We need a pair of multi-tool pliers for people who work away from a bench: riggers, campers, maintenance crews. They wear it on the belt all day and use it in rain and salt spray, with dirty hands, and the only care it gets is a wipe and a drop of oil. Plan on 200,000 a year. Packed, it has to fit a pouch of 125 x 55 x 24 mm, weigh no more than 300 g and stay shut without a strap.

The pliers need a fine nose that reaches at least 45 mm past the joint and opens at least 25 mm at the tips. They should hold round bar and cut wire, with at least four times the hand's force anywhere on the cutter. Take a hard squeeze as 300 N, with the hand 85 mm from the joint. That must not bend anything. When the hand relaxes, they should open by themselves, with at least 2 N at the hand all the way.

Besides the pliers, people want a plain knife, a serrated knife, a wood saw, a metal file, scissors that reopen by themselves, a can and bottle opener, a PH1 cross driver, and tips for slotted screws of 3 x 0.5, 5 x 0.8 and 6.5 x 1 mm. They must get at all of these while the tool is packed. Each one must lock when it's open and release by hand. A locked knife has to hold 5 N m trying to close it. Finally, it should take a 3 mm lanyard cord and stand a 100 N pull on it.

## Design

**What the brief loads**

- A wire at the inner end of the cutter, 10.4 mm from the joint, sees 300 × 85 / 10.4 = 2.45 kN. The joint's rivet carries that plus the hand, 2.75 kN.
- A locked knife carries 5 N m through a tang only a few millimetres in radius.
- The packed size is the hardest limit, so the layout starts there.

**1. Fold the head into the handles**

Pliers with fixed handles of this reach are about 169 mm long, against 125 allowed. So each handle turns on a tang of its jaw, 18.5 mm from the rivet. It swings outward 168° until the two backs face each other, 0.8 mm apart, with the nose hidden between them. Packed, the tool is 110.5 x 49 x 21 mm.

**2. Put the implements on the outside**

Implements that opened on the nose's side could be reached only after unfolding. Here they leave by the opposite side, which faces outward when the tool is packed. All eight on one axle would be 19.4 mm of steel before washers and side walls, too thick for 24 mm. They go four to a handle, on an axle at its free end.

The three slotted tips don't need three drivers. The 5 x 0.8 tip is the end of the file and the 3 x 0.5 tip the end of the opener. One more 2.5 mm driver and its washer in each handle would add 3 mm and use up the 24.

**3. Handles open on both long sides**

The nose enters through the back and the implements leave at the front, so a one-piece channel has no side left for its web. Each handle is therefore two plates of 1.2 mm stainless 420, 13.6 mm apart, tied by two barrels. Flanges along the back give the hand a rounded edge about 4 mm wide on each plate. They leave 8.2 mm between them for the 7.6 mm head.

**4. Make handle and jaw one lever**

In use, the hand tries to turn the handle about its tang pivot with 300 N × 68 mm = 20 N m. The flanges can't stop on the tang, because the head must pass between them. A U-shaped tang stop does it: the flanges press on its cheeks 16.5 mm from the pivot, and the end of its web meets a shoulder of the tang. That shoulder takes 20 N m / 7.2 mm = 2.8 kN.

**5. Jaws that are the same piece, turned over**

The hubs are half-lapped. The cutter lies next to the hub, from 10.4 to 17.6 mm, for leverage. Beyond it comes a toothed oval 17 mm long for round bar, then the fine nose. The cutter is rounded into the hub with 1.5 mm, as this is the most stressed corner.

A torsion spring of 1.3 mm wire lies hidden in facing grooves of the hubs. It gives about 5 N mm a degree, and is wound 23° with the jaws open and 56° shut. Shut, 275 N mm bends the wire at about 1,280 MPa, a strain of 0.67 percent where 301 wire springs back from about 0.7. Thicker wire would strain more at the same angle, and a deeper groove would cut into the 1.35 mm left under it.

**6. One lock for four implements**

A sprung locking bar for each implement would lie along the back, but the folded nose reaches to within 25 mm of the axle. The body of a single slide fits in that length, with its thin tail and spring under the nose, and it serves all four tangs. Its nose is a wedge of 8°, which its spring drives between a flat on the open tang and a fixed stop plate. At a friction of 0.12 each face holds to 6.8°, so the two together hold the wedge against a closing torque. The end of the stop plate takes the cutting load. Two ribbed buttons draw the slide back. The same slide presses on a step of each folded tang and keeps it shut.

**7. Hold the packed tool shut**

The jaw spring also tries to open the packed tool. A leaf of 0.8 mm spring strip in each tang stop rides on the tang's eye. It drops on a flat when the handle is open, and down a 50° ramp when it is folded.

**8. Keep neighbours from dragging each other**

A tabbed washer that can't turn lies between neighbouring implements. A wave washer presses the stack together. The pivot screws tighten on the ends of the barrels, so their torque doesn't change the drag.

**9. Scissors**

The fixed half locks like any implement. A thumb lever is riveted to it, and a 1 mm wire spring round the axle reopens it. For stowing, the lever swings forward along the blade.

**Making 200,000 a year**

- Jaws, 420: lost-wax cast, which forms grooves and teeth; drilled, hub milled, hardened, working faces ground. The shape has no undercut across its thickness and carries stock on the ground faces.
- Side plates, 420: blanked, embossed, flanged, then pierced. One thickness, bends of 1.5 thicknesses inside, reliefs at the flange ends.
- Blades, saw, flat driver, opener, file and scissor halves, 420: blanked, hardened, ground. Outlines have rounded corners, except at the knives' points. The file's teeth are struck before hardening.
- Cross driver and lock slides, 420: metal injection moulded, with a flat face to sinter on.
- Tang stops and stop plates (420), tabbed washers and leaves (301): stamped.
- Barrels (420), pivot screws, rivets and sleeve (304): cold headed.
- Inserts, glass-filled nylon PA6-GF30: moulded, cored to even walls, with draft.
- Springs, 301 wire: coiled and bent.

Bought: M5 wave and plain washers, the small curved washer of the scissors, and thread-forming screws for the inserts.

**Assembly**

1. Lay the spring in one jaw, cross the other over it, and set the rivet.
2. Hook the leaves into the tang stops and slip these over the tangs on slave pins.
3. Rivet the scissors.
4. Push the barrels through the rear plates, add washers, and lower the head on them, which pushes out the slave pins, and add the upper washers.
5. Fit the inserts, then the slides with their springs and stop plates.
6. Thread washers and implements on the axles, then the sleeve and scissor spring.
7. Add the front plates, tighten the screws, and oil.

**Check against the brief**

- Packed size: met, 110.5 x 49 x 21 mm against 125 x 55 x 24.
- Mass: met, 260 g against 300.
- Stays shut: to be tested. I estimate 205 N mm of hold at each handle against 180 from the jaw spring, a thin margin. If it proves too little, the leaf's ramp must be steeper. Packed, the jaws are shut and the spring gives 275. For each degree that they part, each handle must turn 1 - 15.1 / 67.5 = 0.78° on its tang, so it feels 275 / (2 × 0.78), just under 180. The spring that the opening force needs gives no more than 275 there either, so the 180 doesn't rise.
- Reach and opening: met, 52.4 mm and 2 × 52.4 × sin 16.5° = 29.8 mm, against 45 and 25.
- Cutter force: met, 85 / 17.6 = 4.8 times at its outer end, against 4.
- 300 N squeeze: to be tested. The cutter's root is the weak spot, at an estimated peak of 1,280 MPa against a yield of 1,350. If it bends there, the 1.5 mm rounding must grow.
- 2 N of opening force: **missed**. It is 275 / 85 = 3.2 N shut, but at most 115 / 85 = 1.4 N near full opening. The spring that fits the hub is already at its strain limit. Before release it needs more turns of the same wire, to give 2 × 85 = 170 N mm plus the joint's friction at full opening and still no more than 275 shut. The hub gets thicker for it, and how the handles make room within the 24 mm has to be worked out.
- Implements, screw tips and a lock on each: met, though the corners of the flat tips are rounded by 0.5 mm, which costs the 3 mm tip some grip. That tip has to be ground square before release.
- Access when packed: to be tested. The cross driver and the opener are the weak spots, as neither has a nick or slot that a nail can reach. Both need one, where their neighbours leave it free.
- Scissors reopen: to be tested; friction takes much of the spring's force, and what is left at the thumb has to be worked out.
- 5 N m on a locked knife: to be tested. The wedge acts about 2 mm from the axle, so it sees some 2.5 kN on a contact 1 to 2 mm long. The saw and scissors, 1.5 mm thick, have less contact still. How far the slide and stop plate bend under that load must be calculated too.
- Release by hand: to be tested, as a loaded wedge may stick; if it does, its angle must grow, though not past 2 × 6.8°.
- Lanyard: a 3 mm cord fits. The 100 N pull gives about 40 MPa in the nylon eye; to be tested.
- Rain, salt and dirt: to be tested. Hardened 420 has to be passivated, and still needs its wipe and oil.

One more risk: while the slide locks one implement, it stands clear of the other three, and only the drag of the stack keeps those shut. A knife or the saw could swing out and cut the hand, so before release the two knives and the saw each need a sprung catch that holds them shut without the slide. The stack fills the 13.6 mm between the plates, so where the catches go has to be worked out. The model doesn't have these catches yet, and still has the present jaw spring and hub.

design.py (build123d, millimetres) builds the pieces and their assembly, and ends with product, the parts list, where each made piece names the folder of its shop programs. Part 1 of 2:

FILE: design.py
"""Folding multi-tool: sprung needle-nose pliers and eight locking implements in two pressed handles."""
from math import cos, degrees, pi, radians, sin, tan

from build123d import *


def on(place, x, y):
    return tuple((place * Pos(x, y)).position)[:2]


def placed(place, corners):
    return [(*on(place, x, y), *r) for x, y, *r in corners]


def both_halves(half):
    return half + [(x, -y, *r) for x, y, *r in reversed(half)]


def box(x, y, length, width, radius):
    return [(x + i * length / 2, y + j * width / 2, radius) for i, j in ((-1, -1), (1, -1), (1, 1), (-1, 1))]


# Outlines are lists of corners, (x, y) or (x, y, radius).
# Head: origin on the rivet, x along the gripping face.
JAW_OPEN, JAW_REACH = 33, 52.4
HEAD_T, TIP_T = 7.6, 2.4
TANG_PIVOT, SPLAY = (-15.1, -10.7), 8  # the open handle splays from the gripping face
SHOULDER_X = 4  # of the tang, ahead of its pivot
OVER = Rot(180, 0, 0)
ON_TANG = Pos(*TANG_PIVOT) * Rot(0, 0, SPLAY) * OVER
TANG_EYE_R, HUB_R, HUB_PLAY, LAP_Z = 5.9, 9.4, 0.3, 0.02
EYE_CHAMFER, EYE_FROM, EYE_ARC = 0.7, 78, 200  # it leads the tang stop on, and clears its bends
LAP_ANGLE = JAW_OPEN - 2.4  # the last of the opening takes up the play, and the steps of the lap stop the jaws
ROOT_X, ROOT_R = 8.3, 1.5  # the cutter is rounded into the hub
JAW = [(ROOT_X, 0, ROOT_R), (JAW_REACH, 0), (JAW_REACH, 2, 0.5), (12.3, 13.3, 2), (-6.6, 9.8, 8), (-8.6, -0.9, 1.5),
       (*on(ON_TANG, SHOULDER_X, -8.3), 0.3), on(ON_TANG, SHOULDER_X, -3), (-11.6, -13.9), (7.3, -9.6, 8)]
JAW_FACET = [(8.5, 12.8), (11.2, 9.3), (18, 9.2), (53, 1)]
FACET_SLOPE = 0.6
CUTTER_FROM, EDGE_FROM, CUTTER_TO, CUTTER_LAND, CUTTER_ANGLE = 8.8, 10.4, 18, 0.2, 44  # the ground edge starts past a round run-out
OVAL_FROM, OVAL_TEETH, OVAL_PITCH, OVAL_DEPTH, OVAL_TOOTH = 17.6, 10, 1.7, 2.3, 0.7
RIVET_HEAD, RIVET_SINK = 8.6, 9.4
RIVET_HOLE, RIVET_D = 7, 6.9  # the tail is spun down until the jaws run free without shake
COIL_R, COIL_WIRE, COIL_PITCH, COIL_TURNS, COIL_LEG = 5.7, 1.3, 1.33, 2.5, 5  # the legs push from opposite sides
COIL_PRELOAD = 23  # degrees, with the jaws open
GROOVE_IN, GROOVE_OUT, GROOVE_DEPTH, LEAD_IN = 4.8, 6.5, 2.45, 1.5  # with room for the coil to wind in

# Handle: origin on the implement axle, x to the tang pivot, y to the back, z to the knife's side.
SPAN, BACK_Y, BACK_SLOPE = 92, 10.3, 3.7
FOLD = 180 - SPLAY - BACK_SLOPE
INSIDE = 6.8  # half the room between the plates
SHEET, BEND_R, EMBOSS, COIN = 1.2, 1.8, 0.6, 0.2
BEND, SEAT = BEND_R + SHEET, INSIDE + SHEET
HOLLOW_INSET = 0.5  # keeps the sheet's thickness on the slopes of the emboss
BACK = Pos(SPAN, BACK_Y) * Rot(0, 0, -BACK_SLOPE)
FLANGE_FROM, FLANGE_TO = -64.4, 2.7
RELIEF = 1.7  # runs through the whole bend
TAB_FROM, TAB_TO, TAB_Y = 71.8, 79.2, -7.6
FLANGE_EDGE, TAB_EDGE = 4.1, 0.3  # z where the back flange and the bent tab end
BORE, SEAT_D = 5, 10.4
SMALL_SCREW, SMALL_HOLE, SMALL_SEAT_D = (8.2, 10.2), 2.7, 6
KNIFE_SIDE = [(16.5, -7.7, 4), (22.5, -2.4, 4), (38.5, -2.4, 4), (44, -7.7, 3), (67, -7.7, 4)]
SAW_SIDE = [(25.5, -7.7, 3), (30.5, -2.4, 4), (45, -2.4, 4), (48.5, -6.2, 2), (68, -6.2, 2)]
PLATE = [(70.2, TAB_Y + BEND, 0.8), (80.6, TAB_Y + BEND, 1), (82.2, -3.4, 0.6), (86.5, -7.9, 2), (96.7, -7.9, 3), (100.5, 0, 3), (97.2, 7.1, 2),
         (*on(BACK, FLANGE_FROM - RELIEF, -BEND), 0.6), (*on(BACK, FLANGE_FROM - RELIEF, 0), 0.6), (11, 15.7, 6)]
HEEL = [(-7.5, 13.1, 2), (-10.5, 2.8, 3), (-3.8, -7.7, 2)]
LANYARD_HEEL = [(2, 14.5, 1.5), (0.4, 10.4, 1), (-9, 8.4, 2)] + HEEL[1:]
PAD = [(14.8, -7.1, 2), (20, -1.6, 3), (81.2, -1.6, 4), (86.8, -7.3, 1.6), (96.3, -7.3, 2.4), (99.8, 0, 2.4), (96.7, 6.6, 1.6),
       (23.5, 11.5, 8), (10.5, 15, 3)]
PAD_HEEL = [(-7, 12.5, 1.6), (-9.8, 2.9, 2.4), (-3.5, -7.1, 1.6)]
PAD_LANYARD_HEEL = [(2.5, 13.9, 1.3), (0.9, 9.8, 1.3), (-8.5, 7.8, 1.6)] + PAD_HEEL[1:]
PANELS = [[(7.2, -0.9), (10.5, 2.6), (15.3, 2.6), (17.3, 0.1), (13.8, -3.6), (9.5, -3.6)],
          [(24.2, 3.7), (28.8, 8.7), (35.6, 8.4), (40, 3.7), (37.6, 1.4), (26.3, 1.4)],
          [(40, 6), (41.8, 7.9), (55, 7.1), (56.8, 5), (53.4, 1.4), (44, 1.4)],
          [(58.2, 3.6), (61.3, 6.8), (71.2, 5.9), (75.1, 1.4), (60.2, 1.4)],
          [(74.2, 5.5), (86.9, 5), (83.6, 1.4), (78, 1.4)]]
WINDOWS = [[(8.6, -0.8), (11, 1.6), (14.8, 1.6), (16, 0.1), (13.3, -2.6), (10, -2.6)],
           [(25.6, 3.6), (28, 6.1), (31.2, 2.4), (26.7, 2.4)],
           [(29.2, 7.7), (35.1, 7.4), (38.6, 3.7), (37.2, 2.4), (34, 2.4)],
           [(41.4, 6), (42.3, 6.8), (47.3, 6.6), (44, 3.2)],
           [(46.4, 2.4), (50.7, 6.3), (54.5, 6.1), (55.5, 5), (53, 2.4)],
           [(59.6, 3.6), (61.9, 5.9), (65, 2.4), (60.6, 2.4)],
           [(65.4, 5.3), (70.7, 4.9), (72.9, 2.4), (68.2, 2.4)],
           [(76.8, 4.3), (84.8, 4), (83.2, 2.4), (78.8, 2.4)]]
MARKS = [[(11.2, 7.9), (14.6, 11.8), (21.5, 10.2), (19.3, 8.1)], [(18.8, 3.6), (20.2, 4.9), (23.6, 4.9), (20.8, 1.8)],
         [(39.6, 0.7), (41.4, 2.8), (43.1, 0.7)]]
KNIFE_MARKS = [[(41.8, -3.2), (45, -3.2), (45, -6.6)]]
SAW_MARKS = [[(18, -5.6), (21, -2.3), (23.2, -5.6)], [(22.5, -2.3), (25.6, -2.3), (24, -4.2)],
             [(56.8, -2.3), (62.4, -2.3), (59.5, -5.1)], [(62, -4.8), (65, -2.3), (69.8, -2.3), (67, -4.8)]]

# Handle spring: a flat leaf in the tang stop, with its origin on the tang pivot and x along it. It rides on the tang's eye.
ON_LEAF = Rot(0, 0, -12)
LEAF_T, LEAF_Y, LEAF_ROOT, LEAF_TAIL = 0.8, -4.95, -13.2, -18.4  # drawn unloaded, 0.45 into the cam, its tail against the lip
LEAF = both_halves([(LEAF_TAIL, 5, 0.4), (LEAF_ROOT, 5, 0.2), (LEAF_ROOT, 3.7, 1), (-6, 3.7, 5), (0, 2.5, 0.4)])
LEAF_SEAT = [(LEAF_TAIL, LEAF_Y - 0.5, 0.3), (LEAF_TAIL, LEAF_Y, 0.1), (LEAF_TAIL + 1.5, LEAF_Y, 0.5), (LEAF_TAIL + 2.2, LEAF_Y + 0.7, 0.5),
             (LEAF_ROOT + 0.7, LEAF_Y + 0.7, 0.6), (LEAF_ROOT + 0.7, LEAF_Y - LEAF_T, 0.4), (LEAF_ROOT - 1.8, LEAF_Y - LEAF_T, 0.6)]  # lip, roof and hook
CAMS = {0: [(-4, -5.4), (3, -5.4), (3, -7), (-4, -7)],  # open: the leaf lies on a flat
        FOLD: [(-4, -4.9), (-0.4, -5.2, 0.5), (1.1, -7), (-4, -7)]}  # folded: its end bears on a ramp of 50 degrees, against the jaw spring

# Tang stop: origin on the tang pivot. The flanges press on the pads of its cheeks, and its web on the tang's shoulder.
WASHER_D, WASHER_BORE, WAVE_T, WASHER_T = 10, 5.3, 0.5, 1  # DIN 137 and ISO 7089 washers for M5
WAVE_GAP = 0.7  # a wave washer stands 1.1 high when free, and has 0.2 to go until it is flat
YOKE_IN = INSIDE - WASHER_T - WAVE_GAP - SHEET  # it slips over the tang with 0.1 a side, and the washers lie outside it
YOKE_Y, YOKE_FROM, YOKE_TO = -7.9, -5.5, SHOULDER_X
TONGUE_END = TAB_TO + 0.4 - SPAN
UNDER_FLANGE = Pos(-SPAN, 0) * BACK * Pos(0, -SHEET - 0.02)
CHEEK_END, CHEEK_PAD, CHEEK_DROP, CHEEK_FOOT = -19, 5, 0.7, TAB_Y + SHEET + 0.05  # the foot stands on the plate's tab
CHEEK = [(YOKE_TO, YOKE_Y + BEND), (6.5, -1, 3), (6, 3, 3),
         *placed(UNDER_FLANGE, [(2.7, -CHEEK_DROP, 0.6), (CHEEK_END + CHEEK_PAD + 1.5, -CHEEK_DROP, 1), (CHEEK_END + CHEEK_PAD, 0, 1), (CHEEK_END, 0, 0.6)]),
         (-20.3, -0.5, 1), (*on(ON_LEAF, LEAF_TAIL - 0.9, LEAF_Y - 0.5), 0.3), *placed(ON_LEAF, LEAF_SEAT), (-16.5, CHEEK_FOOT, 0.6), (-13.4, CHEEK_FOOT, 0.6),
         (-10, -2.8, 1), (-7, YOKE_Y + BEND, 1), (YOKE_FROM, YOKE_Y + BEND)]
CHEEK_WINDOW = box(-11.2, 3.3, 9, 2.8, 1)  # behind the plates' last window

# Lock, drawn back as it rides on the round of the tangs.
FLAT_Y, SLIDE_Y, SLIDE_T, SLIDE_NOSE, WEDGE_L, WEDGE_ANGLE = 4.5, 4.6, 1.5, 3.1, 3.3, 8
WEDGE_RISE = tan(radians(WEDGE_ANGLE))
# Forward, the wedge meets an open tang after 1 and the folded ones after 2.9. Between them it takes up 0.27, of which the axle's play needs 0.15.
LOCK_WEDGED, LOCK_TRAVEL, LOCK_SPARE = 1, 2.9, 0.7  # the last is back to the slot's end
BUTTON_FROM, BUTTON_TO, BUTTON_T, BUTTON_OUT, BUTTON_RIBS = 9, 16.5, 2, SEAT + EMBOSS + 1.5, 6
SLOT_X, SLOT_L, RIB_GAP_R = 11.1, 13.2, 0.3
SPRING_FROM, SPRING_L, SPRING_D, SPRING_WIRE = 20.5, 16, 3, 0.5
SPRING_Y, SPRING_TO = SLIDE_Y + SLIDE_T / 2, SPRING_FROM + SPRING_L
GUIDE_PLAY, LUG_L, LUG_H = 0.1, 3, 2.4  # the nose runs between the plates, and the lug on the tail in the stop plate's fork
SLIDE_SIDE = INSIDE - GUIDE_PLAY
SLIDE = [(SLIDE_NOSE, SLIDE_SIDE), (BUTTON_FROM - 1, SLIDE_SIDE), (BUTTON_FROM, INSIDE + 0.2), (BUTTON_TO, INSIDE + 0.2), (BUTTON_TO, 6.2), (12, 4, 1),
         (12, SPRING_D / 2, 1), (SPRING_FROM, SPRING_D / 2), (SPRING_FROM, 0.6), (SPRING_TO - 5, 0.6, 0.4)]  # half of it
STOP_Y, STOP_T, STOP_L = SLIDE_Y + SLIDE_T, 1.5, 24
STOP_TABS = [(2.1, 2.8), (21.8, 2.8)]  # middle, width
STOP_SIDE, STOP_SHOULDER, STOP_REACH = INSIDE - 0.15, INSIDE + 0.35, SEAT + EMBOSS - 0.1  # the shoulder backs the loaded tab
FORK_FROM, FORK_W = SPRING_FROM - LUG_L - LOCK_TRAVEL - 1, SPRING_D + 2 * GUIDE_PLAY
TAB_PLAY = 0.2  # it lies ahead of the tabs and under them: tang and wedge push them to the other side of their slots


def stop_tab(x, width, root):
    return [(x - width / 2, root, 0.2), (x - width / 2, STOP_REACH, 0.5), (x + width / 2, STOP_REACH, 0.5), (x + width / 2, root, 0.2)]


STOP_PLATE = both_halves([(0, STOP_SHOULDER, 0.3), *stop_tab(*STOP_TABS[0], STOP_SHOULDER), (4.8, STOP_SHOULDER, 0.5), (5.5, STOP_SIDE, 0.5),
                          *stop_tab(*STOP_TABS[1], STOP_SIDE), (STOP_L, STOP_SIDE, 0.3),
                          (STOP_L, FORK_W / 2, 0.5), (FORK_FROM, FORK_W / 2, 0.5)])
PLATE_HOLES = [((0, 0), BORE), ((SPAN, 0), BORE), (SMALL_SCREW, SMALL_HOLE)]
PLATE_OPENINGS = ([[(*c, 0.4) for c in window] for window in WINDOWS] + [box(SLOT_X, SLIDE_Y + BUTTON_T / 2, SLOT_L, BUTTON_T + 0.2, 1)]
                  + [box(x - TAB_PLAY / 2, STOP_Y + (STOP_T - TAB_PLAY) / 2, width + TAB_PLAY + 0.04, STOP_T + TAB_PLAY + 0.04, 0.15) for x, width in STOP_TABS])

# Insert.
INSERT = [(-2.2, 7.8, 0.3), (-2.2, 9.2, 0.3), (0, 9.2, 0.3), (0, 7.7, 0.3), (27.5, 7.7, 0.5), (27.5, 14.4, 0.5)]
INSERT_HEEL = [(14, 15, 5), (-2, 12.2, 3), (-7, 12, 1), (-7.9, 9.5, 1), (-7.9, 7.8)]
INSERT_LANYARD_HEEL = [(11, 15.4, 5), (2.2, 14.2, 1), (0.6, 10.6, 0.5), (-4, 10.1, 1), (-7.9, 9), (-7.9, 7.8)]
CORED = [[(11, 9.4, 0.8), (25.8, 9.4, 0.8), (22.8, 13, 0.8), (11, 13, 0.8)], [(2, 9.4, 0.6), (5.4, 9.4, 0.6), (5.4, 12, 0.6), (3, 11.6, 0.6)]]
NOSE_REST = [(24.6, 13.2), (39.5, 7.95)]  # the folded nose lies on this line
ARM = [(NOSE_REST[0][0], 7.7), (SPRING_TO, 7.1), (SPRING_TO, 3.9, 0.4), (NOSE_REST[1][0], 3.9, 1), *NOSE_REST[::-1]]
EYE = [(-7.8, 8.6), (-3, 9.4), (5, 9.4), (13, 15.6), (-1.7, 20.2, 2), (-4.5, 19.2, 1.5)]
EYE_HOLE = [(-4.1, 10.7, 0.3), (0.4, 11.6, 0.3), (1.7, 14.5, 0.3), (-2.4, 16.7, 0.3)]
LEDGE = [(27, 7.7), (35, 7.3, 1), (36.5, 6.8, 0.5), (NOSE_REST[1][0], 6.8, 0.3), NOSE_REST[1], (27, 12.3)]  # the stowed scissor lever lies under it
LEDGE_H = 5.5
WEB_T, NOSE_SLOT, PILOT_D, DRAFT, PIN_D, PIN_L = 3, 3.6, 2.1, 0.6, 1.8, 1.5

# Barrels and screws: M3 threads, ISO 10664 sockets T10 and T8.
BARREL_D, BARREL_SINK, THREAD, THREAD_DEPTH, SCREW_L = 4.9, 3.7, 3, 7, 6
BARREL_L = 2 * SEAT  # the screw is tightened on its end, so that the wave washers alone set the friction
PITCH = 0.5
SMALL_HEAD, SMALL_HEAD_H = 4.4, 2.1
SMALL_D, SMALL_L = 2.5, 7
SCREW_HEAD, HEAD_H, DISH_D, DISH, SOCKET_FLOOR, T10, T8 = 8.8, 2.5, 5.6, 0.3, 1, 2.8, 2.4

# Implements: origin on the axle, x to the tip, the edge toward +y.
SHIM_T, SHIM_R = 0.5, 4.4
SHIM_TAB = [(-2.1, 3), (-0.1, 3), (-0.1, 9, 0.4), (-2.1, 9, 0.4)]
BLADE_T, DRIVER_T, CROSS_T, SAW_T, SCISSOR_T = 2, 2.5, 4.9, 1.5, 1.5
STEP_X, LOCK_X = SLIDE_NOSE - LOCK_TRAVEL, 3.5
LOCK_Y = SLIDE_Y + (SLIDE_NOSE - LOCK_WEDGED + WEDGE_L - LOCK_X) * WEDGE_RISE
LOCK_FACE = [(-LOCK_X, -LOCK_Y, 0.4), (0, -LOCK_Y - LOCK_X * WEDGE_RISE, 0.2)]
# Degrees short of the handle's line at which an implement lies folded: driver and file show their nail nicks, and the knife sinks its point.
FOLDED = {"Flat driver": 6, "File": 4.5, "Plain blade": -1.2}


def tang(folded=0):
    """Kick, closing step, round, locking face and stop shoulder"""
    closing = [(9, FLAT_Y, 2), (STEP_X, FLAT_Y, 0.4), (STEP_X, 6, 0.15), (-6, 6, 6), (-6, -2.3, 5.5)]
    return placed(Rot(0, 0, folded), closing) + LOCK_FACE + [(0, -7.5, 0.4), (2.4, -7.5, 0.6), (4.2, -5, 1)]


TANG = tang()
NICK_R, NICK_DEPTH, NICK_SLOPE = 10, 0.7, 18
SERRATED_EDGE = [(66.6, -5.2), (55, 2.7, 28), (11, 4.4)]
SERRATED = TANG + [(7, -5, 0.6), (7.4, -7.1, 0.6), (46, -7.7, 150), *SERRATED_EDGE[:2]]
SERRATED_SLOT = [(22, -4.85, 0.6), (38.3, -5.1, 0.6), (37.2, -2.6, 1), (23.5, -2.4, 1)]  # web of 1.2 thicknesses
SCALLOPS, SCALLOP_FROM, SCALLOP_PITCH, SCALLOP_R, SCALLOP_DEPTH, EDGE_ANGLE = 12, 13.5, 3, 2.5, 0.4, 30
PLAIN_EDGE = [(63.8, -6.5), (50.5, 3.2, 35), (11, 3.9, 1)]
PLAIN = tang(FOLDED["Plain blade"]) + [(40, -8, 200), *PLAIN_EDGE]
PLAIN_SLOT = [(20.3, -3.85, 0.6), (36, -4.9, 0.8), (35.4, -2.3, 1.5), (22, -1.4, 1.5)]  # web of 1.2 thicknesses
FLANK_ANGLE, EDGE_LAND = 5.7, 0.6
SAW_TIP = (71.3, 2)
GULLET_FROM, GULLET_PITCH, GULLETS, GULLET_DEPTH, GULLET_ANGLE, FLEAM = 23, 2, 24, 2.2, 60, 25
SAW = TANG + [(12, -6.3, 3), (68.6, -6.3, 1), (71.2, -2.6, 1), (*SAW_TIP, 0.6)]
SAW_TAPER, SAW_TAPER_FROM, SAW_TAPER_W = 0.25, 14, 10.5  # each flank falls away from the teeth, so that the back runs free in the kerf
SAW_SLOT = [(31.6, -4.4, 0.6), (48.2, -4.4, 0.6), (46.7, -2.2, 1), (34, -2.2, 1)]  # web of 1.2 thicknesses
FLAT_TIP = 40.8
FLAT_DRIVER = tang(FOLDED["Flat driver"]) + [(9, -4.6, 3), (18, -3, 10), (35, -3.7, 10), (FLAT_TIP, -3.25, 0.5), (FLAT_TIP, 3.25, 0.5), (35, 3.7, 10),
                                             (24.5, 3.7, 1), (21.5, 2.1, 0.6), (19.5, 3.4, 1), (11, 3.8, 2)]  # tip 6.5 x 1
FLAT_NICK = Pos(33, -2.95) * Rot(0, 180, 0)  # on its rear face
CROSS_TIP, CROSS_Y, CROSS_W, SHANK_T, SHANK_FROM = 53.2, -3.4, 5, 4.5, 21
CROSS_POINT, CROSS_ANGLE = 1.3, 26.5  # point of ISO 8764 PH1
FLUTE = [(44.6, 2.5), (46, 1.2), (48.5, 0.55), (CROSS_TIP + 0.2, 0.28)]  # x, half the wing's thickness; square flutes
CROSS_DRIVER = TANG + [(12, CROSS_Y - CROSS_W / 2, 3), (CROSS_TIP, CROSS_Y - CROSS_W / 2), (CROSS_TIP, CROSS_Y + CROSS_W / 2),
                       (13, CROSS_Y + CROSS_W / 2, 4)]
OPENER_TIP = 54.7
OPENER = TANG + [(12, -6.3, 3), (OPENER_TIP, -5.3, 0.5), (OPENER_TIP, -2.2, 0.5), (51.2, -2.1, 0.5), (47, 4, 13), (40.7, 6.2, 1),
                 (39, -1.2, 1.2), (26, -0.4, 1.3), (29.5, 3.8, 0.6), (23.2, 3.9, 1), (20.5, -1.9, 3.5), (12.5, -1.6, 3)]  # tip 3 x 0.5
FILE_TIP, FILE_Y, FILE_W = 50.7, -0.3, 7.8
FILE_BACK, FILE_EDGE = FILE_Y - FILE_W / 2, FILE_Y + FILE_W / 2
FILE = tang(FOLDED["File"]) + [(16, -5.7, 0.8), (16.4, FILE_BACK, 0.6), (43, FILE_BACK, 5), (FILE_TIP, FILE_Y - 2.5, 0.5),
                               (FILE_TIP, FILE_Y + 2.5, 0.5), (43, FILE_EDGE, 5), (12, FILE_EDGE, 2)]  # tip 5 x 0.8
FILE_NICK = Pos(37, FILE_BACK + 0.6, DRIVER_T)  # on its rear face
FILE_FIELD = [(17.5, FILE_BACK), (42.4, FILE_BACK), (42.4, FILE_EDGE), (23.5, FILE_EDGE)]
CUT_FROM, CUT_PITCH, CUTS, CUT_SLANTS = 14, 1.1, 29, (28, -28)
CUT_DEPTH, CUT_RISE, CUT_RAKE = 0.3, 0.15, 0.05  # the points stand above the face; struck by one die in place of a chisel

def row(a, b, first, pitch, count, above):
    """Points at even steps of x, so far above the line from a to b."""
    return [(x, a[1] + (b[1] - a[1]) * (x - a[0]) / (b[0] - a[0]) + above) for x in (first + k * pitch for k in range(count))]


def tip_bevels(x, thick, tip, length):
    """The two ground faces of a flat driver, as (edge, z, angle)."""
    angle = round(Vector(length, (thick - tip) / 2).get_angle(Vector(1, 0)), 1)
    return [([(x, -8), (x, 5)], (thick + side * tip) / 2, side * angle) for side in (1, -1)]


def flank_bevels(edge):
    return [(edge, (BLADE_T + side * EDGE_LAND) / 2, side * FLANK_ANGLE) for side in (1, -1)]

def run_out(edge):
    """The edge, drawn on past the point where it starts."""
    return [tuple(1.6 * a - 0.6 * b for a, b in zip(edge[0][:2], edge[1])), *edge[1:]]


SERRATED_BEVELS = flank_bevels(run_out(SERRATED_EDGE)) + [(run_out(SERRATED_EDGE), (BLADE_T - EDGE_LAND) / 2 - 0.02, EDGE_ANGLE)]
PLAIN_BEVELS = flank_bevels(run_out(PLAIN_EDGE)) + [(run_out(PLAIN_EDGE), BLADE_T / 2 - side * 0.01, side * 16) for side in (1, -1)]
SAW_SPINE = row(TANG[0], SAW_TIP, SAW_TAPER_FROM, SAW_TIP[0] + 1 - SAW_TAPER_FROM, 2, -SAW_TAPER_W - 0.3)
SAW_BEVELS = [(SAW_SPINE, SAW_T / 2 + side * (SAW_T / 2 - SAW_TAPER), side * degrees(SAW_TAPER / SAW_TAPER_W)) for side in (1, -1)]
FLAT_BEVELS = tip_bevels(FLAT_TIP, DRIVER_T, 1, 5.5)
FILE_BEVELS = tip_bevels(FILE_TIP, DRIVER_T, 0.8, 7.5)
OPENER_BEVELS = tip_bevels(OPENER_TIP, DRIVER_T, 0.5, 3.7) + [([(53, 0.7), (38, 8)], DRIVER_T - 0.05, -31)]
CUTTER_BEVELS = [([(EDGE_FROM, 0), (CUTTER_TO, 0)], side * CUTTER_LAND / 2, side * CUTTER_ANGLE) for side in (1, -1)]

# Scissors: the lever has its origin on their rivet, x to the thumb pad.
SCISSOR_PIVOT, LEVER_HOLE, SCISSOR_HOLE, SCISSOR_SINK = (28, 0.2), 2.5, 2, 3.4
SCISSOR_RIVET_D, SCISSOR_RIVET_TAIL, SCISSOR_RIVET_HEAD, SCISSOR_RIVET_H = 2.4, 1.9, 4.4, 0.8  # its shoulder seats on the fixed blade
BOW_D, BOW_BORE, BOW_T, BOW_GAP = 4.5, 2.6, 0.2, 0.35  # a curved washer under its head presses the halves together with 15 N
CAMBER_X, CAMBER = 33, 0.3  # from here the fixed blade is bent so many degrees toward the other; drawn as the shut scissors press it
HOOK, HOOK_HOLE = (6.4, -1.7), 1.8  # for the spring's short leg
PEG, PEG_D, PEG_H = (9.8, -2.9), 2, 0.8  # stops the stowed lever; a round half shear
SCISSOR_EDGE = [(31.5, -0.6, 0.6), (48.6, 2.3, 0.3)]
SCISSOR = TANG[1:] + [(7, -4.4, 0.6), (8.3, -6.8, 1), (26, -6.6, 8), *SCISSOR_EDGE, (39, 6.1, 25), (28, 6.3, 8), (19, FLAT_Y, 5)]
SCISSOR_BEVELS = [([(32, -0.5), (50, 2.55)], -0.05, 55)]
THUMB_FROM, THUMB_TO, THUMB_Y, THUMB_W, THUMB_R = 24.5, 35, -10, 5.5, 2.25  # the pad is bent at 1.5 thicknesses
THUMB_ROOT = THUMB_Y + THUMB_R + SCISSOR_T
LEVER = [(THUMB_TO, THUMB_ROOT), (THUMB_TO, -3.9, 1), (26, -3.9, 5), (19, -0.8, 8), (11, 5, 1), (6.3, 1, 3), (2, 5.4, 5), (-11, 5, 18),
         (-19.8, -2.9, 0.4), (-3.3, -1.5, 0.6), (-1.8, -4.6, 3), (4, -7.7, 6), (20.7, -9.5, 0.6), (23.2, THUMB_ROOT, 0.6)]
LEVER_SLOT = [(7.2, -6.15, 0.5), (17.4, -7.25, 0.5), (15.6, -5, 0.8), (9, -4.3, 0.8)]  # web of 1.2 thicknesses
LEVER_BEVELS = [([(-21, -3), (-3.8, -1.55)], SCISSOR_T + 0.1, -55)]
LEVER_AT, LEVER_STOWED, LEVER_SHUT = 127.7, 8.6, 179.3
SLEEVE_D, SLEEVE_L, COLLAR_D, COLLAR_T = 6.2, 2.9, 8.8, 0.3
LOOP_R, LOOP_WIRE, LOOP_PITCH, LOOP_START, LOOP_ANGLE = 3.9, 1, 1.02, 17, 557
SHORT_LEG, LONG_LEG, HOOK_R, HOOK_L, TOE_ANGLE, TOE_L = 4.3, 16.8, 1.3, 2.2, 33, 2.1  # the toe presses on the lever's hump

# Profiles (radius, z) of the round pieces.
RIVET_END = [(RIVET_D / 2, (HEAD_T - RIVET_SINK + RIVET_D) / 2 + 0.02), (RIVET_HEAD / 2, (HEAD_T - RIVET_SINK + RIVET_HEAD) / 2 + 0.02),
             (RIVET_HEAD / 2, HEAD_T / 2, 0.2), (0, HEAD_T / 2)]
UNDER_HEAD = -SCISSOR_T - BOW_GAP
SCISSOR_RIVET = [(0, UNDER_HEAD - SCISSOR_RIVET_H), (SCISSOR_RIVET_HEAD / 2, UNDER_HEAD - SCISSOR_RIVET_H, 0.5), (SCISSOR_RIVET_HEAD / 2, UNDER_HEAD),
                 (SCISSOR_RIVET_D / 2, UNDER_HEAD), (SCISSOR_RIVET_D / 2, 0), (SCISSOR_RIVET_TAIL / 2, 0),
                 (SCISSOR_RIVET_TAIL / 2, SCISSOR_T - (SCISSOR_SINK - SCISSOR_RIVET_TAIL) / 2), (SCISSOR_SINK / 2, SCISSOR_T), (0, SCISSOR_T)]
SLEEVE = [(BORE / 2, 0), (COLLAR_D / 2, 0), (COLLAR_D / 2, COLLAR_T), (SLEEVE_D / 2, COLLAR_T), (SLEEVE_D / 2, SLEEVE_L), (BORE / 2, SLEEVE_L)]
DISHED_HEAD = [(SCREW_HEAD / 2, 0), (SCREW_HEAD / 2, HEAD_H, 1.2), (DISH_D / 2, HEAD_H), (DISH_D / 2 - 2 * DISH, HEAD_H - DISH), (0, HEAD_H - DISH)]
BARREL = [(0, -BARREL_L), (BARREL_D / 2, -BARREL_L, 0.3), (BARREL_D / 2, 0), *DISHED_HEAD]

# Each implement: how far it is swung out, and where its underside lies in the stack.
FAN = {"Serrated blade": 93, "Flat driver": 70, "Cross driver": 40, "Saw": 21.5, "Plain blade": 109, "Opener": 26, "File": 95, "Scissor blade": 70}
STACKS = {"left": {"Serrated blade": BLADE_T, "Flat driver": DRIVER_T, "Cross driver": CROSS_T, "Saw": SAW_T},
          "right": {"Plain blade": BLADE_T, "Opener": DRIVER_T, "File": DRIVER_T, "Scissor blade": SCISSOR_T}}
LEVEL = {name: INSIDE - WAVE_GAP - k * SHIM_T - sum(list(stack.values())[:k + 1]) for stack in STACKS.values() for k, name in enumerate(stack)}
RIVET_HEIGHT = 143.8


def path(corners, close=False):
    """A line through the corners, rounded where they have a radius."""
    radii = [c[2] if len(c) > 2 else 0 for c in corners]
    with BuildLine() as line:
        if any(radii):
            FilletPolyline([c[:2] for c in corners], radius=radii if close else radii[1:-1], close=close)
        else:
            Polyline(corners, close=close)
    return line.wire()


def face(corners, radius=0):
    """The area within the corners, facing +z; radius rounds them all."""
    area = Face(path([(*c, radius) for c in corners] if radius else corners, close=True))
    return area if area.normal_at().Z > 0 else -area


def grind(bevels, thick):
    """Cuts bevels: the metal left of each edge rises from z at the angle, or falls if that is negative."""
    for edge, z, angle in bevels:
        rail, slope = Pos(0, 0, z) * path(edge), tan(radians(angle))
        rise = thick - z + 0.1 if angle > 0 else -z - 0.1
        across = Plane(rail @ 0, x_dir=Vector(0, 0, 1).cross(rail % 0), z_dir=rail % 0)
        sweep(across * face([(-0.3, -0.3 * slope), (rise / slope, rise), (-0.3, rise)]), rail, mode=Mode.SUBTRACT)


def flange(x0, x1, thick, radius, height):
    """A flange along x, its outside on y = 0, bent down from a sheet whose top is z = 0 and which lies toward -y."""
    out = radius + thick
    with BuildPart() as bent:
        with BuildSketch(Plane.YZ.offset(x0)):
            add(face([(-out - 0.1, 0), (0, 0, out), (0, -height), (-thick, -height), (-thick, -thick, radius), (-out - 0.1, -thick)]))
        extrude(amount=x1 - x0)
    return bent.part


def nose_half(x):
    """Half the jaw's thickness at x."""
    return (HEAD_T - (HEAD_T - TIP_T) * max(x - CUTTER_TO, 0) / (JAW_REACH - CUTTER_TO)) / 2


def spring_room():
    """The groove for the jaw spring: it steps up with the coil, and is shallowest behind the cutter. A ramp winds the leg into its channel."""
    middle, width, wall = (GROOVE_IN + GROOVE_OUT) / 2, GROOVE_OUT - GROOVE_IN, COIL_R + COIL_WIRE / 2
    with BuildPart() as room:
        for k in range(3):
            with BuildSketch(Plane.YZ.rotated((0, 0, 120 * k))), Locations((middle, 0)):
                SlotOverall(2 * (GROOVE_DEPTH - k * COIL_PITCH / 3), width, rotation=90)
            revolve(axis=Axis.Z, revolution_arc=120)
        with BuildSketch(Plane.YZ):
            add(face([(GROOVE_IN + 0.1, -1), (wall + LEAD_IN, -1), (wall + LEAD_IN, 0), (wall, GROOVE_DEPTH - 1, 0.3), (wall, GROOVE_DEPTH, 0.6),
                      (GROOVE_IN + 0.1, GROOVE_DEPTH, 0.6)]))
        extrude(amount=COIL_LEG + 0.3)
    return Rot(0, 0, -JAW_OPEN / 2) * room.part


def jaw_casting(stock=0.0):
    """The jaw without its holes; stock is left on the hub's face, the flanks, the gripping face and the cutter."""
    steps = 2 * OVAL_TEETH
    bevel = [(EDGE_FROM, 0), (EDGE_FROM, stock), (CUTTER_TO, stock)] if stock else [(CUTTER_TO, 0)]
    oval = [(OVAL_FROM + k * OVAL_PITCH / 2, OVAL_DEPTH * sin(pi * k / steps) + OVAL_TOOTH * (k % 2)) for k in range(steps + 1)]
    with BuildPart() as jaw:
        with BuildSketch() as plan:
            add(face(JAW))
            with Locations(TANG_PIVOT):
                Circle(TANG_EYE_R)
            add([face(placed(ON_TANG * ON_LEAF * Rot(0, 0, -fold), cam)) for fold, cam in CAMS.items()], mode=Mode.SUBTRACT)
            fillet([v for v in plan.vertices() if abs(v.distance_to((*TANG_PIVOT, 0)) - TANG_EYE_R) < 0.01], 0.8)
            if stock:
                add(face([(EDGE_FROM, 0), (EDGE_FROM + stock, -stock), (JAW_REACH, -stock), (JAW_REACH, 0)]))
            add(face([(oval[0][0], -1), *oval, (oval[-1][0], -1)]), mode=Mode.SUBTRACT)
        extrude(amount=HEAD_T / 2 + stock)
        with BuildSketch(Plane.XZ):  # taper of the nose
            add(face([(2 * CUTTER_TO - JAW_REACH, HEAD_T - TIP_T / 2), (JAW_REACH + 1, nose_half(JAW_REACH + 1)), (JAW_REACH + 1, HEAD_T)]))
        extrude(amount=20, both=True, mode=Mode.SUBTRACT)
        for x, y in JAW_FACET:  # facet along the back
            with BuildSketch(Plane.YZ.offset(x)), Locations((y, nose_half(x))):
                Polygon((-1, FACET_SLOPE), (5, -5 * FACET_SLOPE), (5, FACET_SLOPE), align=None)
        loft(ruled=True, mode=Mode.SUBTRACT)
        with BuildSketch(Plane(Pos(0, 0, CUTTER_LAND / 2) * Rot(90 + CUTTER_ANGLE, 0, 0))):  # bevel of the cutter
            add(face([(CUTTER_FROM, 0, ROOT_R), *bevel, (CUTTER_TO, 5), (CUTTER_FROM, 5)]))
        extrude(amount=HEAD_T, both=True, mode=Mode.SUBTRACT)
        with BuildSketch(Plane(Pos(*TANG_PIVOT) * Rot(0, 0, EYE_FROM) * Rot(90, 0, 0))), Locations((TANG_EYE_R - EYE_CHAMFER, HEAD_T / 2)):
            Polygon((-1, 1), (1, -1), (1, 1), align=None)
        revolve(axis=Axis((*TANG_PIVOT, 0), (0, 0, 1)), revolution_arc=EYE_ARC, mode=Mode.SUBTRACT)
        mirror(about=Plane.XY)
        with BuildSketch(Plane.XY.offset(LAP_Z - stock)):  # half lap, to the outline of the other jaw
            add(face([(x, -y, *r) for x, y, *r in JAW]), rotation=-LAP_ANGLE)
            offset(amount=HUB_PLAY)
            Circle(HUB_R)
        extrude(amount=-HEAD_T, mode=Mode.SUBTRACT)
        add(spring_room(), mode=Mode.SUBTRACT)
    return jaw.part


def make_jaw():
    with BuildPart() as jaw:
        add(jaw_casting())
        with Locations((0, 0, HEAD_T / 2)):
            CounterSinkHole(RIVET_HOLE / 2, RIVET_SINK / 2, counter_sink_angle=90)
        with Locations(TANG_PIVOT):
            Hole(BORE / 2)
    return jaw.part


def turned(profile):
    with BuildPart() as piece:
        with BuildSketch(Plane.XZ):
            add(face(profile))
        revolve(axis=Axis.Z)
    return piece.part


def make_jaw_rivet():
    return turned(both_halves(RIVET_END))


def make_scissor_rivet():
    return turned(SCISSOR_RIVET)


def make_sleeve():
    return turned(SLEEVE)


def make_jaw_spring():
    height = COIL_PITCH * COIL_TURNS
    with BuildPart() as spring:
        with BuildLine():
            coil = Helix(COIL_PITCH, height, COIL_R, center=(0, 0, -height / 2), lefthand=True, mode=Mode.PRIVATE).rotate(Axis.Z, -90)
            add(coil)
            leg = Line(coil @ 0 - (coil % 0) * COIL_LEG, coil @ 0)
            Line(coil @ 1, coil @ 1 + (coil % 1) * COIL_LEG)
        with BuildSketch(Plane(leg @ 0, z_dir=leg % 0)):
            Circle(COIL_WIRE / 2)
        sweep(is_frenet=True)
    return spring.part


def emboss(lanyard, z, inset):
    """The raised pad of a side plate, with its sunk panels and screw seats; inset gives its hollow side."""
    with BuildPart() as pad:
        with BuildSketch(Plane.XY.offset(z)):
            add(face(PAD + (PAD_LANYARD_HEEL if lanyard else PAD_HEEL)))
            if inset:
                offset(amount=-inset)
        extrude(amount=EMBOSS, taper=45)
        with BuildSketch(Plane.XY.offset(z)):
            add([face(panel, 1) for panel in PANELS])
            with Locations((0, 0), (SPAN, 0)):
                Circle(SEAT_D / 2)
            with Locations(SMALL_SCREW):
                Circle(SMALL_SEAT_D / 2)
            offset(amount=inset - EMBOSS)
        extrude(amount=EMBOSS, taper=-45, mode=Mode.SUBTRACT)
    return pad.part


def plate_outline(knife, lanyard):
    return (KNIFE_SIDE if knife else SAW_SIDE) + PLATE + (LANYARD_HEEL if lanyard else HEEL)


def plate_marks(knife):
    """The shallow coined fields that carry on the pattern of the windows."""
    with BuildPart() as marks:
        for z, fields in ((SEAT + EMBOSS, MARKS), (SEAT, KNIFE_MARKS if knife else SAW_MARKS)):
            with BuildSketch(Plane.XY.offset(z)):
                add([face(field, 0.4) for field in fields])
            extrude(amount=-COIN)
    return marks.part


def side_plate(knife, lanyard):
    with BuildPart() as plate:
        with BuildSketch(Plane.XY.offset(INSIDE)):
            add(face(plate_outline(knife, lanyard)))
        extrude(amount=SHEET)
        add(BACK * Pos(0, 0, SEAT) * flange(FLANGE_FROM, FLANGE_TO, SHEET, BEND_R, SEAT - FLANGE_EDGE))
        add(Pos(0, TAB_Y, SEAT) * Rot(0, 0, 180) * flange(-TAB_TO, -TAB_FROM, SHEET, BEND_R, SEAT - TAB_EDGE))
        add(emboss(lanyard, SEAT, 0))
        add(emboss(lanyard, INSIDE, HOLLOW_INSET), mode=Mode.SUBTRACT)
        add(plate_marks(knife), mode=Mode.SUBTRACT)
        with BuildSketch(Plane.XY.offset(INSIDE)):
            add([face(opening) for opening in PLATE_OPENINGS])
            for at, d in PLATE_HOLES:
                with Locations(at):
                    Circle(d / 2)
        extrude(amount=SHEET + EMBOSS, mode=Mode.SUBTRACT)
        if not knife:
            mirror(about=Plane.XY, mode=Mode.REPLACE)
    return plate.part


def make_left_front_plate():
    return side_plate(knife=True, lanyard=False)


def make_left_rear_plate():
    return side_plate(knife=False, lanyard=False)  # faced like the right front plate


def make_right_front_plate():
    return side_plate(knife=False, lanyard=True)


def make_right_rear_plate():
    return side_plate(knife=True, lanyard=True)  # faced like the left front plate


def make_tang_stop():
    with BuildPart() as stop:
        with BuildSketch(Plane.XY.offset(YOKE_IN)):
            add(face(CHEEK))
            add(face(CHEEK_WINDOW), mode=Mode.SUBTRACT)
        extrude(amount=SHEET)
        add(Pos(0, YOKE_Y, YOKE_IN + SHEET) * Rot(0, 0, 180) * flange(-YOKE_TO, -YOKE_FROM, SHEET, BEND_R, YOKE_IN + SHEET))
        with Locations((TONGUE_END, YOKE_Y)):  # the tongue guards the leaf, up to the plates' tabs
            Box(YOKE_FROM - TONGUE_END, SHEET, YOKE_IN - BEND_R, align=Align.MIN)
        mirror(about=Plane.XY)
        Hole(BORE / 2)
    return stop.part


def make_handle_spring():
    with BuildPart() as leaf:
        with BuildSketch():
            add(face(LEAF))
        extrude(amount=LEAF_T)
    return leaf.part


def make_stop_plate():
    with BuildPart() as plate:
        with BuildSketch():
            add(face(STOP_PLATE))
        extrude(amount=STOP_T)
    return plate.part

def make_lock_slide():
    pitch = (BUTTON_TO - BUTTON_FROM) / BUTTON_RIBS
    with BuildPart() as slide:
        with BuildSketch():
            add(face(both_halves(SLIDE)))
        extrude(amount=SLIDE_T)
        with BuildSketch(Plane.XZ):  # wedge under the nose
            add(face([(SLIDE_NOSE, 0), (SLIDE_NOSE + WEDGE_L, 0), (SLIDE_NOSE, WEDGE_L * WEDGE_RISE)]))
        extrude(amount=INSIDE, both=True, mode=Mode.SUBTRACT)
        fillet(slide.edges().group_by(Axis.X)[0].sort_by(Axis.Z)[0], 0.4)
        with BuildSketch():  # the two ribbed buttons, which straddle the stop plate
            add(face([(BUTTON_FROM, INSIDE), (BUTTON_TO, INSIDE), (BUTTON_TO, BUTTON_OUT, 0.5), (BUTTON_FROM, BUTTON_OUT, 0.5)]))
            with Locations([(BUTTON_FROM + k * pitch, BUTTON_OUT) for k in range(1, BUTTON_RIBS)]):
                Circle(RIB_GAP_R, mode=Mode.SUBTRACT)
            mirror(about=Plane.XZ)
        extrude(amount=BUTTON_T)
        with Locations((SPRING_FROM - LUG_L / 2, 0, LUG_H / 2)):  # guide lug, on which the spring seats
            Box(LUG_L, SPRING_D, LUG_H)
    return slide.part


def ring(outer, inner, length):
    with BuildPart() as piece:
        with BuildSketch():
            Circle(outer / 2)
            Circle(inner / 2, mode=Mode.SUBTRACT)
        extrude(amount=length)
    return piece.part


def make_lock_spring():
    return ring(SPRING_D, SPRING_D - 2 * SPRING_WIRE, SPRING_L)


def make_wave_washer():
    return ring(WASHER_D, WASHER_BORE, WAVE_T)


def make_scissor_washer():
    return ring(BOW_D, BOW_BORE, BOW_T)


def make_washer():
    return ring(WASHER_D, WASHER_BORE, WASHER_T)


def make_tabbed_washer():
    with BuildPart() as washer:
        with BuildSketch():
            Circle(SHIM_R)
            add(face(SHIM_TAB))
            Circle(BORE / 2, mode=Mode.SUBTRACT)
        extrude(amount=SHIM_T)
    return washer.part


def nose_slot():
    """The room that the folded nose takes in an insert."""
    with BuildPart() as slot:
        with BuildSketch():
            add(face([*NOSE_REST, (NOSE_REST[1][0], 40), (NOSE_REST[0][0] - 1, 40)]))
        extrude(amount=NOSE_SLOT / 2, both=True)
    return slot.part


def insert(lanyard):
    with BuildPart() as piece:
        with BuildSketch():
            add(face(INSERT + (INSERT_LANYARD_HEEL if lanyard else INSERT_HEEL)))
        extrude(amount=INSIDE)
        draft(piece.faces().sort_by(Axis.Z)[1:-1], Plane.XY, DRAFT)
        with BuildSketch(Plane.XY.offset(WEB_T / 2 - 0.5)):
            add([face(pocket) for pocket in CORED])
        extrude(amount=INSIDE, taper=-1, mode=Mode.SUBTRACT)
        add(nose_slot(), mode=Mode.SUBTRACT)
        with BuildSketch():
            add(face(ARM))
            if lanyard:
                add(face(EYE))
                add(face(EYE_HOLE), mode=Mode.SUBTRACT)
        extrude(amount=WEB_T / 2)
        mirror(about=Plane.XY)
        if lanyard:
            with BuildSketch():
                add(face(LEDGE))
            extrude(amount=-LEDGE_H, taper=DRAFT)
        with BuildSketch(Plane.YZ.offset(SPRING_TO)), Locations((SPRING_Y, 0)):  # pin for the lock spring
            Circle(PIN_D / 2)
        extrude(amount=-PIN_L)
        with Locations(SMALL_SCREW):
            Hole(PILOT_D / 2)
    return piece.part


def make_insert():
    return insert(lanyard=False)


def make_lanyard_insert():
    return insert(lanyard=True)


def six_lobes(across):
    """An ISO 10664 socket; its lobes are rounded corners"""
    return [(across * r * cos(k * pi / 6), across * r * sin(k * pi / 6), across * round_) for k, (r, round_) in enumerate([(0.6, 0.1), (0.35, 0.13)] * 6)]


def socket_screw(profile, socket):
    with BuildPart() as screw:
        add(turned(profile))
        with BuildSketch(Plane.XY.offset(SOCKET_FLOOR)):
            add(face(six_lobes(socket)))
        extrude(amount=HEAD_H, mode=Mode.SUBTRACT)
    return screw.part


def make_pivot_screw():
    return socket_screw([(0, -SCREW_L), (THREAD / 2, -SCREW_L), (THREAD / 2, 0), *DISHED_HEAD], T10)


def make_barrel():
    with BuildPart() as barrel:
        add(socket_screw(BARREL, T10))
        with Locations(Plane.YX.offset(BARREL_L)):
            CounterSinkHole(THREAD / 2, BARREL_SINK / 2, THREAD_DEPTH, counter_sink_angle=90)
            Hole((THREAD - PITCH) / 2, THREAD_DEPTH + 3 * PITCH)
    return barrel.part


def make_small_screw():
    return socket_screw([(0, -SMALL_L), (SMALL_D / 2, -SMALL_L), (SMALL_D / 2, 0), (SMALL_HEAD / 2, 0), (SMALL_HEAD / 2, SMALL_HEAD_H, 0.9),
                         (0, SMALL_HEAD_H)], T8)


def implement(outline, thick, bevels=(), slot=None):
    with BuildPart() as piece:
        with BuildSketch():
            add(face(outline))
            Circle(BORE / 2, mode=Mode.SUBTRACT)
            if slot:
                add(face(slot), mode=Mode.SUBTRACT)
        extrude(amount=thick)
        grind(bevels, thick)
    return piece.part


def scallop_centres():
    return row(*SERRATED_EDGE[1:], SCALLOP_FROM, SCALLOP_PITCH, SCALLOPS, SCALLOP_R - SCALLOP_DEPTH)


def make_serrated_blade():
    with BuildPart() as blade:
        add(implement(SERRATED, BLADE_T, SERRATED_BEVELS, SERRATED_SLOT))
        z, spread = SERRATED_BEVELS[-1][1], 1 / tan(radians(EDGE_ANGLE))
        with Locations(scallop_centres()):
            Cone(SCALLOP_R - z * spread, SCALLOP_R + (BLADE_T - z) * spread, BLADE_T, align=(Align.CENTER, Align.CENTER, Align.MIN), mode=Mode.SUBTRACT)
    return blade.part


def make_plain_blade():
    return implement(PLAIN, BLADE_T, PLAIN_BEVELS, PLAIN_SLOT)


def gullets():
    """Each gullet's plane: they cross the saw at alternate slants, which leaves two rows of points."""
    roots = row(TANG[0], SAW_TIP, GULLET_FROM, GULLET_PITCH, GULLETS, -GULLET_DEPTH)
    return [Plane((x, y, SAW_T / 2)).rotated((0, FLEAM * (-1) ** k, 0)) for k, (x, y) in enumerate(roots)]


def make_saw():
    half = 3 * tan(radians(GULLET_ANGLE / 2))
    with BuildPart() as saw:
        add(implement(SAW, SAW_T, SAW_BEVELS, SAW_SLOT))
        with BuildSketch(*gullets()):
            Polygon((0, 0), (half, 3), (-half, 3), align=None)
        extrude(amount=2 * SAW_T, both=True, mode=Mode.SUBTRACT)
    return saw.part


def nail_nick():
    """The crescent that a nail nick takes out of a face at z = 0, with its wall toward -y."""
    with BuildPart() as nick:
        with Locations(Pos(0, 0.2, -NICK_DEPTH) * Rot(NICK_SLOPE - 90, 0, 0) * Pos(0, -NICK_R)):
            Cylinder(NICK_R, 3, align=(Align.CENTER, Align.CENTER, Align.MIN))
    return nick.part


def make_flat_driver():
    with BuildPart() as driver:
        add(implement(FLAT_DRIVER, DRIVER_T, FLAT_BEVELS))
        add(FLAT_NICK * nail_nick(), mode=Mode.SUBTRACT)
    return driver.part


def make_opener():
    return implement(OPENER, DRIVER_T, OPENER_BEVELS)


def file_cuts():
    """What the two crossing cuts take from the field: they leave sharp points, each with its steep face toward the tip."""
    ridges = [(CUT_FROM + k * CUT_PITCH + x, z) for k in range(CUTS) for x, z in ((-CUT_RAKE, -CUT_RISE), (0, CUT_DEPTH))]
    with BuildPart() as cuts:
        for slant in CUT_SLANTS:
            with BuildSketch(Plane.XZ):
                add(face([(ridges[0][0], -1), *ridges, (ridges[-1][0], -1)]))
            extrude(amount=FILE_W, dir=(sin(radians(slant)), cos(radians(slant)), 0), both=True)
        with BuildSketch():
            add(face(FILE_FIELD))
        extrude(amount=2, both=True, mode=Mode.INTERSECT)
    return cuts.part


def make_file():
    with BuildPart() as file:
        add(implement(FILE, DRIVER_T, FILE_BEVELS))
        with BuildSketch():  # the metal that the cuts throw up
            add(face(FILE_FIELD))
        extrude(amount=-2 * CUT_RISE)
        add([file_cuts(), FILE_NICK * nail_nick()], mode=Mode.SUBTRACT)
    return file.part


def make_cross_driver():
    axis = Plane((0, CROSS_Y, SHANK_T / 2), x_dir=(0, 1, 0), z_dir=(1, 0, 0))
    with BuildPart() as driver:
        add(implement(CROSS_DRIVER, CROSS_T))
        with BuildSketch(Plane.XZ):  # ramp from the tang down to the shank
            add(face([(SHANK_FROM - 5, CROSS_T), (SHANK_FROM, SHANK_T), (CROSS_TIP, SHANK_T), (CROSS_TIP, CROSS_T)]))
        extrude(amount=10, both=True, mode=Mode.SUBTRACT)
        with BuildSketch(Plane(axis.origin)):  # point
            add(face([(CROSS_TIP, CROSS_POINT / 2), (CROSS_TIP, 4), (CROSS_TIP - (4 - CROSS_POINT / 2) / tan(radians(CROSS_ANGLE)), 4)]))
        revolve(axis=Axis(axis.origin, axis.z_dir), mode=Mode.SUBTRACT)
        for turn in range(0, 360, 90):  # flutes
            for x, wing in FLUTE:
                with BuildSketch(axis.offset(x)):
                    add(face([(wing, wing), (4, wing + 0.1), (4, 4), (wing + 0.1, 4)]), rotation=turn)
            loft(ruled=True, mode=Mode.SUBTRACT)
    return driver.part


def make_scissor_blade():
    with BuildPart() as blade:
        add(implement(SCISSOR, SCISSOR_T, SCISSOR_BEVELS))
        with Locations((*SCISSOR_PIVOT, SCISSOR_T)):
            CounterSinkHole(SCISSOR_HOLE / 2, SCISSOR_SINK / 2, counter_sink_angle=90)
        with Locations(HOOK):
            Hole(HOOK_HOLE / 2)
        for z, mode in ((0, Mode.ADD), (SCISSOR_T, Mode.SUBTRACT)):
            with BuildSketch(Plane.XY.offset(z)), Locations(PEG):
                Circle(PEG_D / 2)
            extrude(amount=-PEG_H, mode=mode)
    return blade.part


def make_scissor_lever():
    with BuildPart() as lever:
        with BuildSketch():
            add(face(LEVER))
            add(face(LEVER_SLOT), mode=Mode.SUBTRACT)
            Circle(LEVER_HOLE / 2, mode=Mode.SUBTRACT)
        extrude(amount=SCISSOR_T)
        add(Pos(0, THUMB_Y) * Rot(180, 0, 0) * flange(THUMB_FROM, THUMB_TO, SCISSOR_T, THUMB_R, THUMB_W))
        grind(LEVER_BEVELS, SCISSOR_T)
    return lever.part


def make_scissor_spring():
    """The coil starts at -y and winds clockwise, up toward the blade in which the short leg is hooked."""
    with BuildPart() as spring:
        with BuildLine():
            coil = Helix(LOOP_PITCH, LOOP_PITCH * LOOP_ANGLE / 360, LOOP_R, lefthand=True, mode=Mode.PRIVATE).rotate(Axis.Z, -90)
            corner = coil @ 0 + (SHORT_LEG + HOOK_R, 0)
            FilletPolyline(corner + (0, 0, HOOK_R + HOOK_L), corner, coil @ 0, radius=HOOK_R)
            add(coil)
            leg = PolarLine(coil @ 1, LONG_LEG, 180 - LOOP_ANGLE)
            toe = JernArc(leg @ 1, leg % 1, HOOK_R, TOE_ANGLE)
            Line(toe @ 1, toe @ 1 + (toe % 1) * TOE_L)
        with BuildSketch(Plane(corner + (0, 0, HOOK_R + HOOK_L))):
            Circle(LOOP_WIRE / 2)
        sweep(transition=Transition.TRANSFORMED)
    return spring.part


HEAD = Pos(0, 0, RIVET_HEIGHT) * Rot(90, 0, 0) * Rot(0, 0, 90)
JAWS = {"right": HEAD * Rot(0, 0, JAW_OPEN / 2), "left": HEAD * OVER * Rot(0, 0, JAW_OPEN / 2)}  # by the handle on the tang
HANDLES = {side: JAWS[side] * ON_TANG * Pos(-SPAN, 0) for side in STACKS}
PLACE = {name: HANDLES[side] * Pos(0, 0, LEVEL[name]) * Rot(0, 0, -FAN[name]) for side in STACKS for name in STACKS[side]}

if __name__ == "__main__":
    left, right = handles = HANDLES.values()
    scissors = PLACE["Scissor blade"]
    faces = [Rot(0, 0, 0), OVER]
    pivots = [handle * Pos(x, 0) * front for handle, front in zip(handles, faces) for x in (0, SPAN)]
    jaw, tang_stop, stop_plate, lock_slide, lock_spring = make_jaw(), make_tang_stop(), make_stop_plate(), make_lock_slide(), make_lock_spring()
    barrel, pivot_screw, small_screw = make_barrel(), make_pivot_screw(), make_small_screw()
    tabbed_washer, wave_washer, washer, handle_spring = make_tabbed_washer(), make_wave_washer(), make_washer(), make_handle_spring()
    leaves = [handle * Pos(SPAN, 0) * ON_LEAF * Pos(0, LEAF_Y) for handle in handles]
    loop = scissors * Pos(0, 0, -(SLEEVE_L + COLLAR_T + LOOP_PITCH * LOOP_ANGLE / 360) / 2) * Rot(0, 0, LOOP_START)
